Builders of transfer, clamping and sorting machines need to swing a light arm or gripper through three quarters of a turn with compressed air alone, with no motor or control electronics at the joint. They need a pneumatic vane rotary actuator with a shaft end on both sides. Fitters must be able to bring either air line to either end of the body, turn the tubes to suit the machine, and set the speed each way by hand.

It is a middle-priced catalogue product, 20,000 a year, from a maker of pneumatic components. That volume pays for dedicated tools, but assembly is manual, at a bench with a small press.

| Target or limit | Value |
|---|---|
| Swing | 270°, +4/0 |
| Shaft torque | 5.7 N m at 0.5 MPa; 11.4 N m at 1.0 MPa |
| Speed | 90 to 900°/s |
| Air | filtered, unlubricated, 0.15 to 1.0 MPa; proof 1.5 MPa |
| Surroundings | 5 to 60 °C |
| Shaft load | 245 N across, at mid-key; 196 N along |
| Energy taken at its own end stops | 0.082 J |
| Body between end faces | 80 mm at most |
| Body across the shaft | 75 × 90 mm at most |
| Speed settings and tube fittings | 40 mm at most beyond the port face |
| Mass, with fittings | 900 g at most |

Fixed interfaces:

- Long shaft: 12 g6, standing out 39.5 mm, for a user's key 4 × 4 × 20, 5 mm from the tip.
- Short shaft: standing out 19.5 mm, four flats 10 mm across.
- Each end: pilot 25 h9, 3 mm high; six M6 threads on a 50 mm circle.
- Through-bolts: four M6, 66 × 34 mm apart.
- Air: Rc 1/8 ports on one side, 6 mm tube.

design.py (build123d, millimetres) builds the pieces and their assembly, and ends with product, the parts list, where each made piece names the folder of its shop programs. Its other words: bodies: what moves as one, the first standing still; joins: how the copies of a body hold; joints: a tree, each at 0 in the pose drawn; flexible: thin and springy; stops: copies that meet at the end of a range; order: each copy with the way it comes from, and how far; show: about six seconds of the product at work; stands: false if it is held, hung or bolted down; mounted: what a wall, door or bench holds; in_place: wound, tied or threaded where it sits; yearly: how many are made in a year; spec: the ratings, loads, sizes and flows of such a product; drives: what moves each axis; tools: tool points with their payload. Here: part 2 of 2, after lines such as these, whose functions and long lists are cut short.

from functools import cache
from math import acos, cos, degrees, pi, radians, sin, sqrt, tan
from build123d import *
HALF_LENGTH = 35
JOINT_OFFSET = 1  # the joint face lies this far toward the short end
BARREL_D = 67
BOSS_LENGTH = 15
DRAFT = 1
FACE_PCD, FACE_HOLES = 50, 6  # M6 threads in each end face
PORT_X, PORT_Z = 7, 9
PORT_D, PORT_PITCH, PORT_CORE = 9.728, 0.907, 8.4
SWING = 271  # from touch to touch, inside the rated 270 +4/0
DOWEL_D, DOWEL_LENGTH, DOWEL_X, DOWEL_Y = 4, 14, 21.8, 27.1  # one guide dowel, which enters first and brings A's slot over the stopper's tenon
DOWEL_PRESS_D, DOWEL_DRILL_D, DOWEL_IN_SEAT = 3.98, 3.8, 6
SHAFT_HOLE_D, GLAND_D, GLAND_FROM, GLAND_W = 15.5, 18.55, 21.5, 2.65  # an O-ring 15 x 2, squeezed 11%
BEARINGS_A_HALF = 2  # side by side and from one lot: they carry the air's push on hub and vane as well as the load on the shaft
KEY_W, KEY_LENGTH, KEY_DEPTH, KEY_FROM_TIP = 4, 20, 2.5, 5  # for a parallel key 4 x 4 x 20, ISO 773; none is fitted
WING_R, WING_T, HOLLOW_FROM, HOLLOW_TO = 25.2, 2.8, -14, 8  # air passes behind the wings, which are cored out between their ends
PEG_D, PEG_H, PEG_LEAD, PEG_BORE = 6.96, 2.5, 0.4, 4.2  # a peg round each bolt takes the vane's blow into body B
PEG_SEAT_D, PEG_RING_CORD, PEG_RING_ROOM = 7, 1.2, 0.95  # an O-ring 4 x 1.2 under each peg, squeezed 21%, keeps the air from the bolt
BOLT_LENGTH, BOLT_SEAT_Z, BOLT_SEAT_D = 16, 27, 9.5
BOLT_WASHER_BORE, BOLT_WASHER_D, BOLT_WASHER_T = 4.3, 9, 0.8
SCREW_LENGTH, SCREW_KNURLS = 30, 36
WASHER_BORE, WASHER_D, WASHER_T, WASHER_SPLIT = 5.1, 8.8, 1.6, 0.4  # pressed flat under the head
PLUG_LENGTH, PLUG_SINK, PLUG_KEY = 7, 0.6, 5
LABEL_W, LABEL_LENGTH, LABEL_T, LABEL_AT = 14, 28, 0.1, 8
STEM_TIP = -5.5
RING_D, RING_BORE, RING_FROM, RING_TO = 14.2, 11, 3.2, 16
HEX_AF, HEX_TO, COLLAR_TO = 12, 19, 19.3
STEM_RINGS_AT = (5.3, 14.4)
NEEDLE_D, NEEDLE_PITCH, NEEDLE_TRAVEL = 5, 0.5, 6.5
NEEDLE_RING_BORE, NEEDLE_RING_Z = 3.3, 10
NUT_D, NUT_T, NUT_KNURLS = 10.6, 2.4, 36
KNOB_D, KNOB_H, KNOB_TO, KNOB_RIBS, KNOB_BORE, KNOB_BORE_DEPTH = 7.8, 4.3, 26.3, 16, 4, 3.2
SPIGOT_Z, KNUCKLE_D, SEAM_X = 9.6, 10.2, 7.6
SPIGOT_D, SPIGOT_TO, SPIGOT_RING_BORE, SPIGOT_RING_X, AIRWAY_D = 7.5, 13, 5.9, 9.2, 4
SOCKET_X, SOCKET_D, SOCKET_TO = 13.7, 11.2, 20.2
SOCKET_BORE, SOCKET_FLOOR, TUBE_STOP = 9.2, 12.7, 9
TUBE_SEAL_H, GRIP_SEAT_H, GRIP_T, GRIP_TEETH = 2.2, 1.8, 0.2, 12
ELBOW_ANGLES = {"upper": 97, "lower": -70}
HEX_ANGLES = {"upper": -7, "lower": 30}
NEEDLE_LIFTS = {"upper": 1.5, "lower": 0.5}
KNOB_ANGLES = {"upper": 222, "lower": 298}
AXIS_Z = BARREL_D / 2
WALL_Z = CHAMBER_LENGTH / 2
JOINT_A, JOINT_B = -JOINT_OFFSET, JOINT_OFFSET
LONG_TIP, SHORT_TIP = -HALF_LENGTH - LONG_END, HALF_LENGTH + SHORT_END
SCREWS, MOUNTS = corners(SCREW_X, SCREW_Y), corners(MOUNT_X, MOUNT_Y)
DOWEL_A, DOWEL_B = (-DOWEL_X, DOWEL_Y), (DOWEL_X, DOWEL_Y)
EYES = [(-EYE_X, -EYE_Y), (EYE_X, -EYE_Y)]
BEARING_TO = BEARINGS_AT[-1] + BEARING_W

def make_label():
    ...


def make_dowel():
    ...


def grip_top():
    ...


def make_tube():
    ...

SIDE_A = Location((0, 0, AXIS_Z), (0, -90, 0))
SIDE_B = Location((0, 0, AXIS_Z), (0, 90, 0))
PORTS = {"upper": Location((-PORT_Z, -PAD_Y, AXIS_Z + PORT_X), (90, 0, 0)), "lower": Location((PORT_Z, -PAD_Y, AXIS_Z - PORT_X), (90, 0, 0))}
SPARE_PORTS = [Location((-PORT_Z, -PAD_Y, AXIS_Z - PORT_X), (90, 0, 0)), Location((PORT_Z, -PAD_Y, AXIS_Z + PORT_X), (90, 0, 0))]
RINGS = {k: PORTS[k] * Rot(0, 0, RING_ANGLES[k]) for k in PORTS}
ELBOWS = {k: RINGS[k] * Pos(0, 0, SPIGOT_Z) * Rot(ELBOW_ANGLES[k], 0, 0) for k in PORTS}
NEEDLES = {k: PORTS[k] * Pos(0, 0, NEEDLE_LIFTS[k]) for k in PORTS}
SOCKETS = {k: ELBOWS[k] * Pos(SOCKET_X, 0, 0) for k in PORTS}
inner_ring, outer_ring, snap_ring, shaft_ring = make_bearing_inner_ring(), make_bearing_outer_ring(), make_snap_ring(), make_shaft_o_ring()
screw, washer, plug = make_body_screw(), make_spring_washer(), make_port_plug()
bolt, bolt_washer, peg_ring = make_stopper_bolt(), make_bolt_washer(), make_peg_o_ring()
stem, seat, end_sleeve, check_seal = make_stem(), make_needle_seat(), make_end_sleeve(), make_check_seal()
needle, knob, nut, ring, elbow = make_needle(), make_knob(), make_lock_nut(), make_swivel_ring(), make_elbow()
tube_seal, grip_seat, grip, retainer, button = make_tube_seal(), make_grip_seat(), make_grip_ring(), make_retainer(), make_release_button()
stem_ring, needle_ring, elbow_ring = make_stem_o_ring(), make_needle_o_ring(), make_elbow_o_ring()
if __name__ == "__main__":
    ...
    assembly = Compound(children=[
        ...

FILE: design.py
        *[side * Pos(0, 0, GLAND_FROM + GLAND_W / 2) * shaft_ring for side in (SIDE_A, SIDE_B)],  # Shaft O-ring
        *[side * Pos(0, 0, BEARING_TO) * snap_ring for side in (SIDE_A, SIDE_B)],  # Snap ring
        SIDE_A * Pos(*DOWEL_A, JOINT_A + DOWEL_IN_SEAT - DOWEL_LENGTH) * make_dowel(),  # Dowel-1
        *[SIDE_B * Pos(x, y, BOSS_LENGTH) * washer for x, y in SCREWS],  # Spring washer
        *[SIDE_B * Pos(x, y, BOSS_LENGTH + WASHER_T) * screw for x, y in SCREWS],  # Body screw
        *[SIDE_B * Pos(x, y, WALL_Z + PEG_H + PEG_RING_ROOM / 2) * peg_ring for x, y in EYES],  # Peg O-ring
        *[SIDE_B * Pos(x, y, BOLT_SEAT_Z) * bolt_washer for x, y in EYES],  # Bolt washer
        *[SIDE_B * Pos(x, y, BOLT_SEAT_Z + BOLT_WASHER_T) * bolt for x, y in EYES],  # Stopper bolt
        *[port * Pos(0, 0, -PLUG_SINK) * plug for port in SPARE_PORTS],  # Port plug
        Pos(JOINT_OFFSET, 0, BARREL_D) * Rot(0, DRAFT, 0) * Pos(LABEL_AT, 0, 0) * make_label(),  # Label-1
        *[PORTS[k] * Rot(0, 0, HEX_ANGLES[k]) * stem for k in PORTS],  # Stem
        *[PORTS[k] * seat for k in PORTS],  # Needle seat
        *[PORTS[k] * Pos(0, 0, STEM_TIP) * end_sleeve for k in PORTS],  # End sleeve
        *[PORTS[k] * check_seal for k in PORTS],  # Check seal
        *[PORTS[k] * Pos(0, 0, z) * stem_ring for k in PORTS for z in STEM_RINGS_AT],  # Stem O-ring
        *[NEEDLES[k] * needle for k in PORTS],  # Needle
        *[NEEDLES[k] * Pos(0, 0, NEEDLE_RING_Z) * needle_ring for k in PORTS],  # Needle O-ring
        *[NEEDLES[k] * Pos(0, 0, KNOB_TO - KNOB_H) * Rot(0, 0, KNOB_ANGLES[k]) * knob for k in PORTS],  # Knob
        *[PORTS[k] * Pos(0, 0, COLLAR_TO) * nut for k in PORTS],  # Lock nut
        *[RINGS[k] * ring for k in PORTS],  # Swivel ring
        *[RINGS[k] * Pos(SPIGOT_RING_X, 0, SPIGOT_Z) * Rot(0, 90, 0) * elbow_ring for k in PORTS],  # Elbow O-ring
        *[ELBOWS[k] * elbow for k in PORTS],  # Elbow
        *[SOCKETS[k] * Pos(0, 0, SOCKET_FLOOR) * tube_seal for k in PORTS],  # Tube seal
        *[SOCKETS[k] * Pos(0, 0, SOCKET_FLOOR + TUBE_SEAL_H) * grip_seat for k in PORTS],  # Grip seat
        *[SOCKETS[k] * Pos(0, 0, grip_top() - GRIP_T) * grip for k in PORTS],  # Grip ring
        *[SOCKETS[k] * retainer for k in PORTS],  # Retainer
        *[SOCKETS[k] * button for k in PORTS],  # Release button
        SOCKETS["upper"] * Pos(0, 0, TUBE_STOP) * make_tube(),  # Tube-1
    ])

CONTROLLER = "swivel speed controller R1/8, 6 mm tube, meter-out, 1 MPa"
KEY_MIDDLE = [LONG_TIP + KEY_FROM_TIP + KEY_LENGTH / 2, 0, AXIS_Z]
PAINT = "#a6a295 paint"
BEARINGS = {"Body A-1": range(1, 2 * BEARINGS_A_HALF + 1, 2), "Body B-1": range(2, 2 * BEARINGS_A_HALF + 1, 2)}
# Each swivel turns all round by itself; here it ends on the pad, the tube stub or the other controller.
SWIVELS = {"lower elbow": {"range": [-1, 175]},
           "lower ring": {"range": [-178, 30], "after": {"lower elbow": -ELBOW_ANGLES["lower"]}},
           "upper elbow": {"range": [-206, 4], "after": {"lower ring": -90}},
           "upper ring": {"range": [-72, 229], "after": {"lower elbow": -ELBOW_ANGLES["lower"], "lower ring": -90, "upper elbow": -ELBOW_ANGLES["upper"]}}}


def place(location, point=(0, 0, 0)):
    return list((location * Pos(*point)).position)


def way(location, direction):
    return list((location * Pos(*direction)).position - location.position)


def of_controller(material, finish, grams, **more):
    return {"bought": CONTROLLER, "material": material, "finish": finish, "grams": grams, **more}


def thread(male, d, pitch, start, end):
    return {"male": male, "d": d, "pitch": pitch, "from": [0, 0, start], "to": [0, 0, end]}


def controller_bodies(k, n):
    return {f"{k} ring": [f"Swivel ring-{n}", f"Elbow O-ring-{n}"],
            f"{k} elbow": [f"{name}-{n}" for name in ("Elbow", "Tube seal", "Grip seat", "Grip ring", "Retainer", "Release button")] + ["Tube-1"] * (k == "upper"),
            f"{k} needle": [f"Needle-{n}", f"Needle O-ring-{n}", f"Knob-{n}"],
            f"{k} lock nut": [f"Lock nut-{n}"]}


def controller_copies(k, n):
    fixed = [f"{name}-{n}" for name in ("Stem", "Needle seat", "End sleeve", "Check seal")] + [f"Stem O-ring-{2 * n - 1}", f"Stem O-ring-{2 * n}"]
    return fixed + [copy for copies in controller_bodies(k, n).values() for copy in copies if copy != "Tube-1"]


def controller_joints(k, n):
    at, out, turns, lift = place(PORTS[k]), way(PORTS[k], (0, 0, 1)), 360 / NEEDLE_PITCH, NEEDLE_LIFTS[k]
    return [{"name": f"{k} ring", "type": "hinge", "on": "body", "moves": f"{k} ring", "at": place(PORTS[k], (0, 0, SPIGOT_Z)), "axis": out, **SWIVELS[f"{k} ring"],
             "holds_by": [f"Stem O-ring-{2 * n}", f"Swivel ring-{n}"]},
            {"name": f"{k} elbow", "type": "hinge", "on": f"{k} ring", "moves": f"{k} elbow", "at": place(ELBOWS[k], (SPIGOT_RING_X, 0, 0)), "axis": way(ELBOWS[k], (1, 0, 0)),
             **SWIVELS[f"{k} elbow"], "holds_by": [f"Elbow O-ring-{n}", f"Elbow-{n}"]},
            {"name": f"{k} needle", "type": "screw", "on": "body", "moves": f"{k} needle", "at": at, "axis": out, "pitch": NEEDLE_PITCH,
             "range": [-lift * turns, (NEEDLE_TRAVEL - lift) * turns], "after": {f"{k} lock nut": lift * turns}, "holds_by": [f"Lock nut-{n}", f"Stem-{n}"]},
            {"name": f"{k} lock nut", "type": "screw", "on": f"{k} needle", "moves": f"{k} lock nut", "at": at, "axis": out, "pitch": NEEDLE_PITCH,
             "range": [0, round((KNOB_TO - KNOB_H + lift - COLLAR_TO - NUT_T) * turns)]}]


def with_washer(screw, washer, length):
    """A screw goes in from the short-shaft side with its washer already on it."""
    return [{"group": f"{screw} with washer", "steps": [{"put": [screw]}, {"put": [washer], "from": [-1, 0, 0], "travel": length + 5}]},
            {"put": [f"@{screw} with washer"], "from": [1, 0, 0], "travel": length + HALF_LENGTH}]


def fitted_half(body, n, out):
    """The O-ring is greased and folded into its gland, the bearings pressed home, and the snap ring closed into its groove."""
    bearings = [[f"Bearing outer ring-{k}", f"Bearing inner ring-{k}"] for k in BEARINGS[body]]
    return [{"put": [body]}, *({"put": copies, "from": [out, 0, 0], "travel": 20} for copies in ([f"Shaft O-ring-{n}"], *bearings, [f"Snap ring-{n}"]))]


def air_way(k, side):
    """From a controller's socket to the chamber on its side of the stopper."""
    turns = 360 / NEEDLE_PITCH
    return {"of": "air", "bar": 10, "in": place(SOCKETS[k], (0, 0, SOCKET_TO)), "out": [-PORT_Z, -WING_R, AXIS_Z + side * PORT_X], "bore": 1,
            "open": {f"{k} needle": (NEEDLE_TRAVEL - NEEDLE_LIFTS[k]) * turns}}


product = {
    "name": "Pneumatic vane rotary actuator, size 50, 270 degrees",
    "yearly": 20000,
    "pieces": {
        "Body A": {"folder": "body_a", "material": "aluminium A380", "finish": PAINT},
        "Body B": {"folder": "body_b", "material": "aluminium A380", "finish": PAINT},
        "Vane shaft": {"folder": "vane_shaft", "material": "steel C45", "finish": "steel"},
        "Vane seal": {"folder": "vane_seal", "material": "rubber NBR", "finish": "black rubber"},
        "Stopper": {"folder": "stopper", "material": "aluminium A380", "finish": "aluminium"},
        "Stopper seal": {"folder": "stopper_seal", "material": "rubber NBR", "finish": "black rubber"},
        "Holding rubber": {"folder": "holding_rubber", "material": "rubber NBR", "finish": "black rubber"},
        "Joint seal": {"folder": "joint_seal", "material": "rubber NBR", "finish": "black rubber"},
        "Label": {"folder": "label", "material": "PET", "finish": "#c4c4c0 plastic"},
        "Bearing outer ring": {"bought": "BEARING 6801"},
        "Bearing inner ring": {"bought": "BEARING 6801"},
        "Snap ring": {"bought": "snap ring SB 21 for bores, 1 thick", "material": "spring steel", "finish": "blackened steel", "grams": 0.8, "flexible": True},
        "Shaft O-ring": {"bought": "ORING 15x2", "material": "rubber NBR"},
        "Peg O-ring": {"bought": "ORING 4x1.2", "material": "rubber NBR"},
        "Dowel": {"bought": "ISO2338 4x14"},
        "Body screw": {"bought": "ISO4762 M5x30", "material": "steel", "finish": "nickel"},
        "Spring washer": {"bought": "spring washer DIN 7980 M5", "material": "spring steel", "finish": "nickel", "grams": 0.5},
        "Stopper bolt": {"bought": "ISO4762 M4x16", "material": "steel", "finish": "zinc steel"},  # self-locking, with a nylon patch
        "Bolt washer": {"bought": "ISO7089 M4", "material": "steel", "finish": "zinc steel"},  # 3.9 kN gives 82 MPa on the casting
        "Port plug": {"bought": "sunk hexagon socket plug R1/8, 7 long, with sealant", "material": "steel", "finish": "blackened steel", "grams": 3,
                      "threads": [thread(True, PORT_D, PORT_PITCH, 0, -PLUG_LENGTH)]},
        "Stem": of_controller("brass C360", "#4a463e metal", 9.5, threads=[thread(True, PORT_D, PORT_PITCH, RING_FROM - 0.5, STEM_TIP), thread(False, NEEDLE_D, NEEDLE_PITCH, COLLAR_TO, RING_TO + 1.5)]),
        "Needle seat": of_controller("PBT", "white plastic", 0.1),
        "End sleeve": of_controller("brass C360", "brass", 0.1),
        "Check seal": of_controller("rubber NBR", "black rubber", 0.05),
        "Stem O-ring": of_controller("rubber NBR", "black rubber", 0.03),
        "Needle": of_controller("brass C360", "nickel", 2.8, threads=[thread(True, NEEDLE_D, NEEDLE_PITCH, NEEDLE_RING_Z + 1.4, KNOB_TO - KNOB_H)]),
        "Needle O-ring": of_controller("rubber NBR", "black rubber", 0.02),
        "Knob": of_controller("PBT", "#c9cacf plastic", 0.3),
        "Lock nut": of_controller("steel", "blackened steel", 1.2, threads=[thread(False, NEEDLE_D, NEEDLE_PITCH, 0, NUT_T)]),
        "Swivel ring": of_controller("PBT", "#d4d5da plastic", 1.7),
        "Elbow O-ring": of_controller("rubber NBR", "black rubber", 0.02),
        "Elbow": of_controller("PBT", "#d4d5da plastic", 1.9),
        "Tube seal": of_controller("rubber NBR", "black rubber", 0.1),
        "Grip seat": of_controller("acetal (POM)", "white plastic", 0.1),
        "Grip ring": of_controller("stainless spring steel 301", "stainless steel", 0.05, flexible=True),
        "Retainer": of_controller("aluminium 6061-T6", "aluminium", 0.2),
        "Release button": of_controller("acetal (POM)", "#c8cbc4 plastic", 0.2),
        "Tube": {"bought": "polyurethane air tube 6 x 4", "material": "TPU", "finish": "#1f5a9c plastic", "grams": 0.6},
    },
    "bodies": {"body": ["Body A-1", "Body B-1"],
               "vane shaft": ["Vane shaft-1", "Vane seal-1", *[f"Bearing inner ring-{k}" for body in BEARINGS for k in BEARINGS[body]]],
               **controller_bodies("upper", 1), **controller_bodies("lower", 2)},
    "joins": [["Vane seal-1", "Vane shaft-1", "overmould"],
              *[[f"Bearing inner ring-{k}", "Vane shaft-1", "press"] for body in BEARINGS for k in BEARINGS[body]],
              *[[f"Bearing outer ring-{k}", body, "press"] for body in BEARINGS for k in BEARINGS[body]], ["Dowel-1", "Body A-1", "press"],
              ["Label-1", "Body B-1", "glue"], ["Tube-1", "Grip ring-1", "clamp"],
              *[[f"{a}-{n}", f"{b}-{n}", "press"] for n in (1, 2) for a, b in (("Knob", "Needle"), ("Needle seat", "Stem"), ("End sleeve", "Stem"), ("Retainer", "Elbow"))]],
    "joints": [{"name": "output", "type": "hinge", "on": "body", "moves": "vane shaft", "at": [0, 0, AXIS_Z], "axis": [-1, 0, 0], "range": [0, SWING]},
               *controller_joints("upper", 1), *controller_joints("lower", 2)],
    "stops": [{"joint": "output", "at": angle, "between": ["Vane seal-1", "Stopper-1"]} for angle in (0, SWING)],
    # Air is the only supply, 0.15 to 1.0 MPa from the host's 5/2 valve: no rails, boards or cables. Rated at 0.5 MPa, peak at 1.0 MPa.
    # Bore, end walls, hub, lands and all seals are greased for life (lithium soap grease NLGI 2, 1.5 g), for a friction of 0.1.
    # Drag at 0.5 MPa, as contact force (N/mm) x length x radius (mm2): vane lip 1.18 x 1680, ring lips 0.75 x 1130, stopper seal 1.6 x 405,
    # O-rings 0.85 x 710; 4.1 N m x 0.1 = 0.4 N m. The shaft gives 6.1 - 0.4 = 5.7 N m, and 11.7 at 1.0 MPa; at 0.15 MPa 1.8 N m meets 0.4.
    "drives": [{"joint": "output", "by": ["Body A-1", "Vane shaft-1"], "rated": 5.7, "peak": 11.4, "speed": 900, "brake": False}],
    # The payload is the rated 245 N across the shaft; along it the limit is 196 N. The inner stops take 0.082 J, arriving at twice the mean speed:
    # 0.017 kg m2 at 90 degrees a second, 0.00017 at 900. More inertia needs the host's stops or shock absorbers.
    # That blow and the air squeeze the 2 mm cushion (9.5 x 36) by 15% at 0.5 MPa and 20% at 1.0 MPa, with 1.8 kN at most.
    "tools": [{"on": "Vane shaft-1", "at": KEY_MIDDLE, "payload_kg": 25}],
    "stands": False, "mounted": ["Body A-1"],
    "order": [
        {"group": "stopper", "steps": [
            {"put": ["Stopper-1"]},
            {"put": ["Holding rubber-1"], "from": [-1, 0, 0], "travel": 15},
            {"put": ["Stopper seal-1"], "from": [0, 0, 1], "travel": 20}]},  # greased and stretched over the stopper into its groove
        {"group": "rotor", "steps": [
            {"put": ["Vane shaft-1"]},
            {"put": ["Vane seal-1"], "in_place": "poured"}]},  # cured onto the vane in a compression mould
        {"group": "half A", "steps": [*fitted_half("Body A-1", 1, -1), {"put": ["Dowel-1"], "from": [1, 0, 0], "travel": 15}]},
        *fitted_half("Body B-1", 2, 1),
        {"put": ["Peg O-ring-1", "Peg O-ring-2", "Joint seal-1"], "from": [-1, 0, 0], "travel": 30},
        {"put": ["@stopper"], "from": [-1, 0, 0], "travel": 35},  # in plain view, and bolted before anything else goes in
        *[step for n in (1, 2) for step in with_washer(f"Stopper bolt-{n}", f"Bolt washer-{n}", BOLT_LENGTH)],
        # Chamber, hub, lands and lips are greased now. Each half's bearings guide the shaft before the lip meets its bore;
        # a sleeve backs their rings while the journal is pressed in, so that the balls carry nothing.
        {"put": ["@rotor"], "from": [-1, 0, 0], "travel": 85},
        {"put": ["@half A"], "from": [-1, 0, 0], "travel": 90},  # the dowel enters 8 before the joint closes, the tenon 3.4, the spigot 2.5
        *[step for n in (1, 3, 2, 4) for step in with_washer(f"Body screw-{n}", f"Spring washer-{n}", SCREW_LENGTH)],
        {"put": ["Port plug-1", "Port plug-2"], "from": [0, -1, 0], "travel": 15},
        {"put": ["Label-1"], "from": [0, 0, 1], "travel": 10},
        # The controllers come whole, with sealant on the thread; ring and elbow swivel clear while the stem is screwed in
        {"put": controller_copies("upper", 1), "from": [0, -1, 0], "travel": 20},
        {"put": ["Tube-1"], "from": way(SOCKETS["upper"], (0, 0, 1)), "travel": 25},
        {"put": controller_copies("lower", 2), "from": [0, -1, 0], "travel": 45}],
    "show": [{"move": {"output": SWING}, "seconds": 1.6}, {"move": {"output": 0}, "seconds": 1.6},
             {"move": {"upper needle": 720, "lower needle": 720}, "seconds": 1},
             {"move": {"output": SWING}, "seconds": 0.6}, {"move": {"output": 0}, "seconds": 0.6},
             {"move": {"upper needle": 0, "lower needle": 0}, "seconds": 0.8}],
    "spec": {"grams": 728,  # 690 g and two controllers of 19 g
             "size": [SHORT_TIP - LONG_TIP, None, BARREL_D],
             "mates": [["Body A-1", f"PCD {FACE_PCD}"], ["Body B-1", f"PCD {FACE_PCD}"]],
             "work": [{"drive": "output", "by": "fluid", "out": "output", "travel": SWING, "newtons": 5000, "rated": 5700}],
             "loads": [{"on": "Vane shaft-1", "newtons": 245, "way": [0, 0, -1], "at": KEY_MIDDLE},
                       {"on": "Vane shaft-1", "newtons": 196, "way": [1, 0, 0], "at": [LONG_TIP, 0, AXIS_Z]},
                       {"joint": "output", "newton_metres": 11.4},
                       {"in": "Body A-1", "bar": 10}, {"in": "Body B-1", "bar": 10}],
             "flows": [air_way("upper", 1), air_way("lower", -1)]},
}
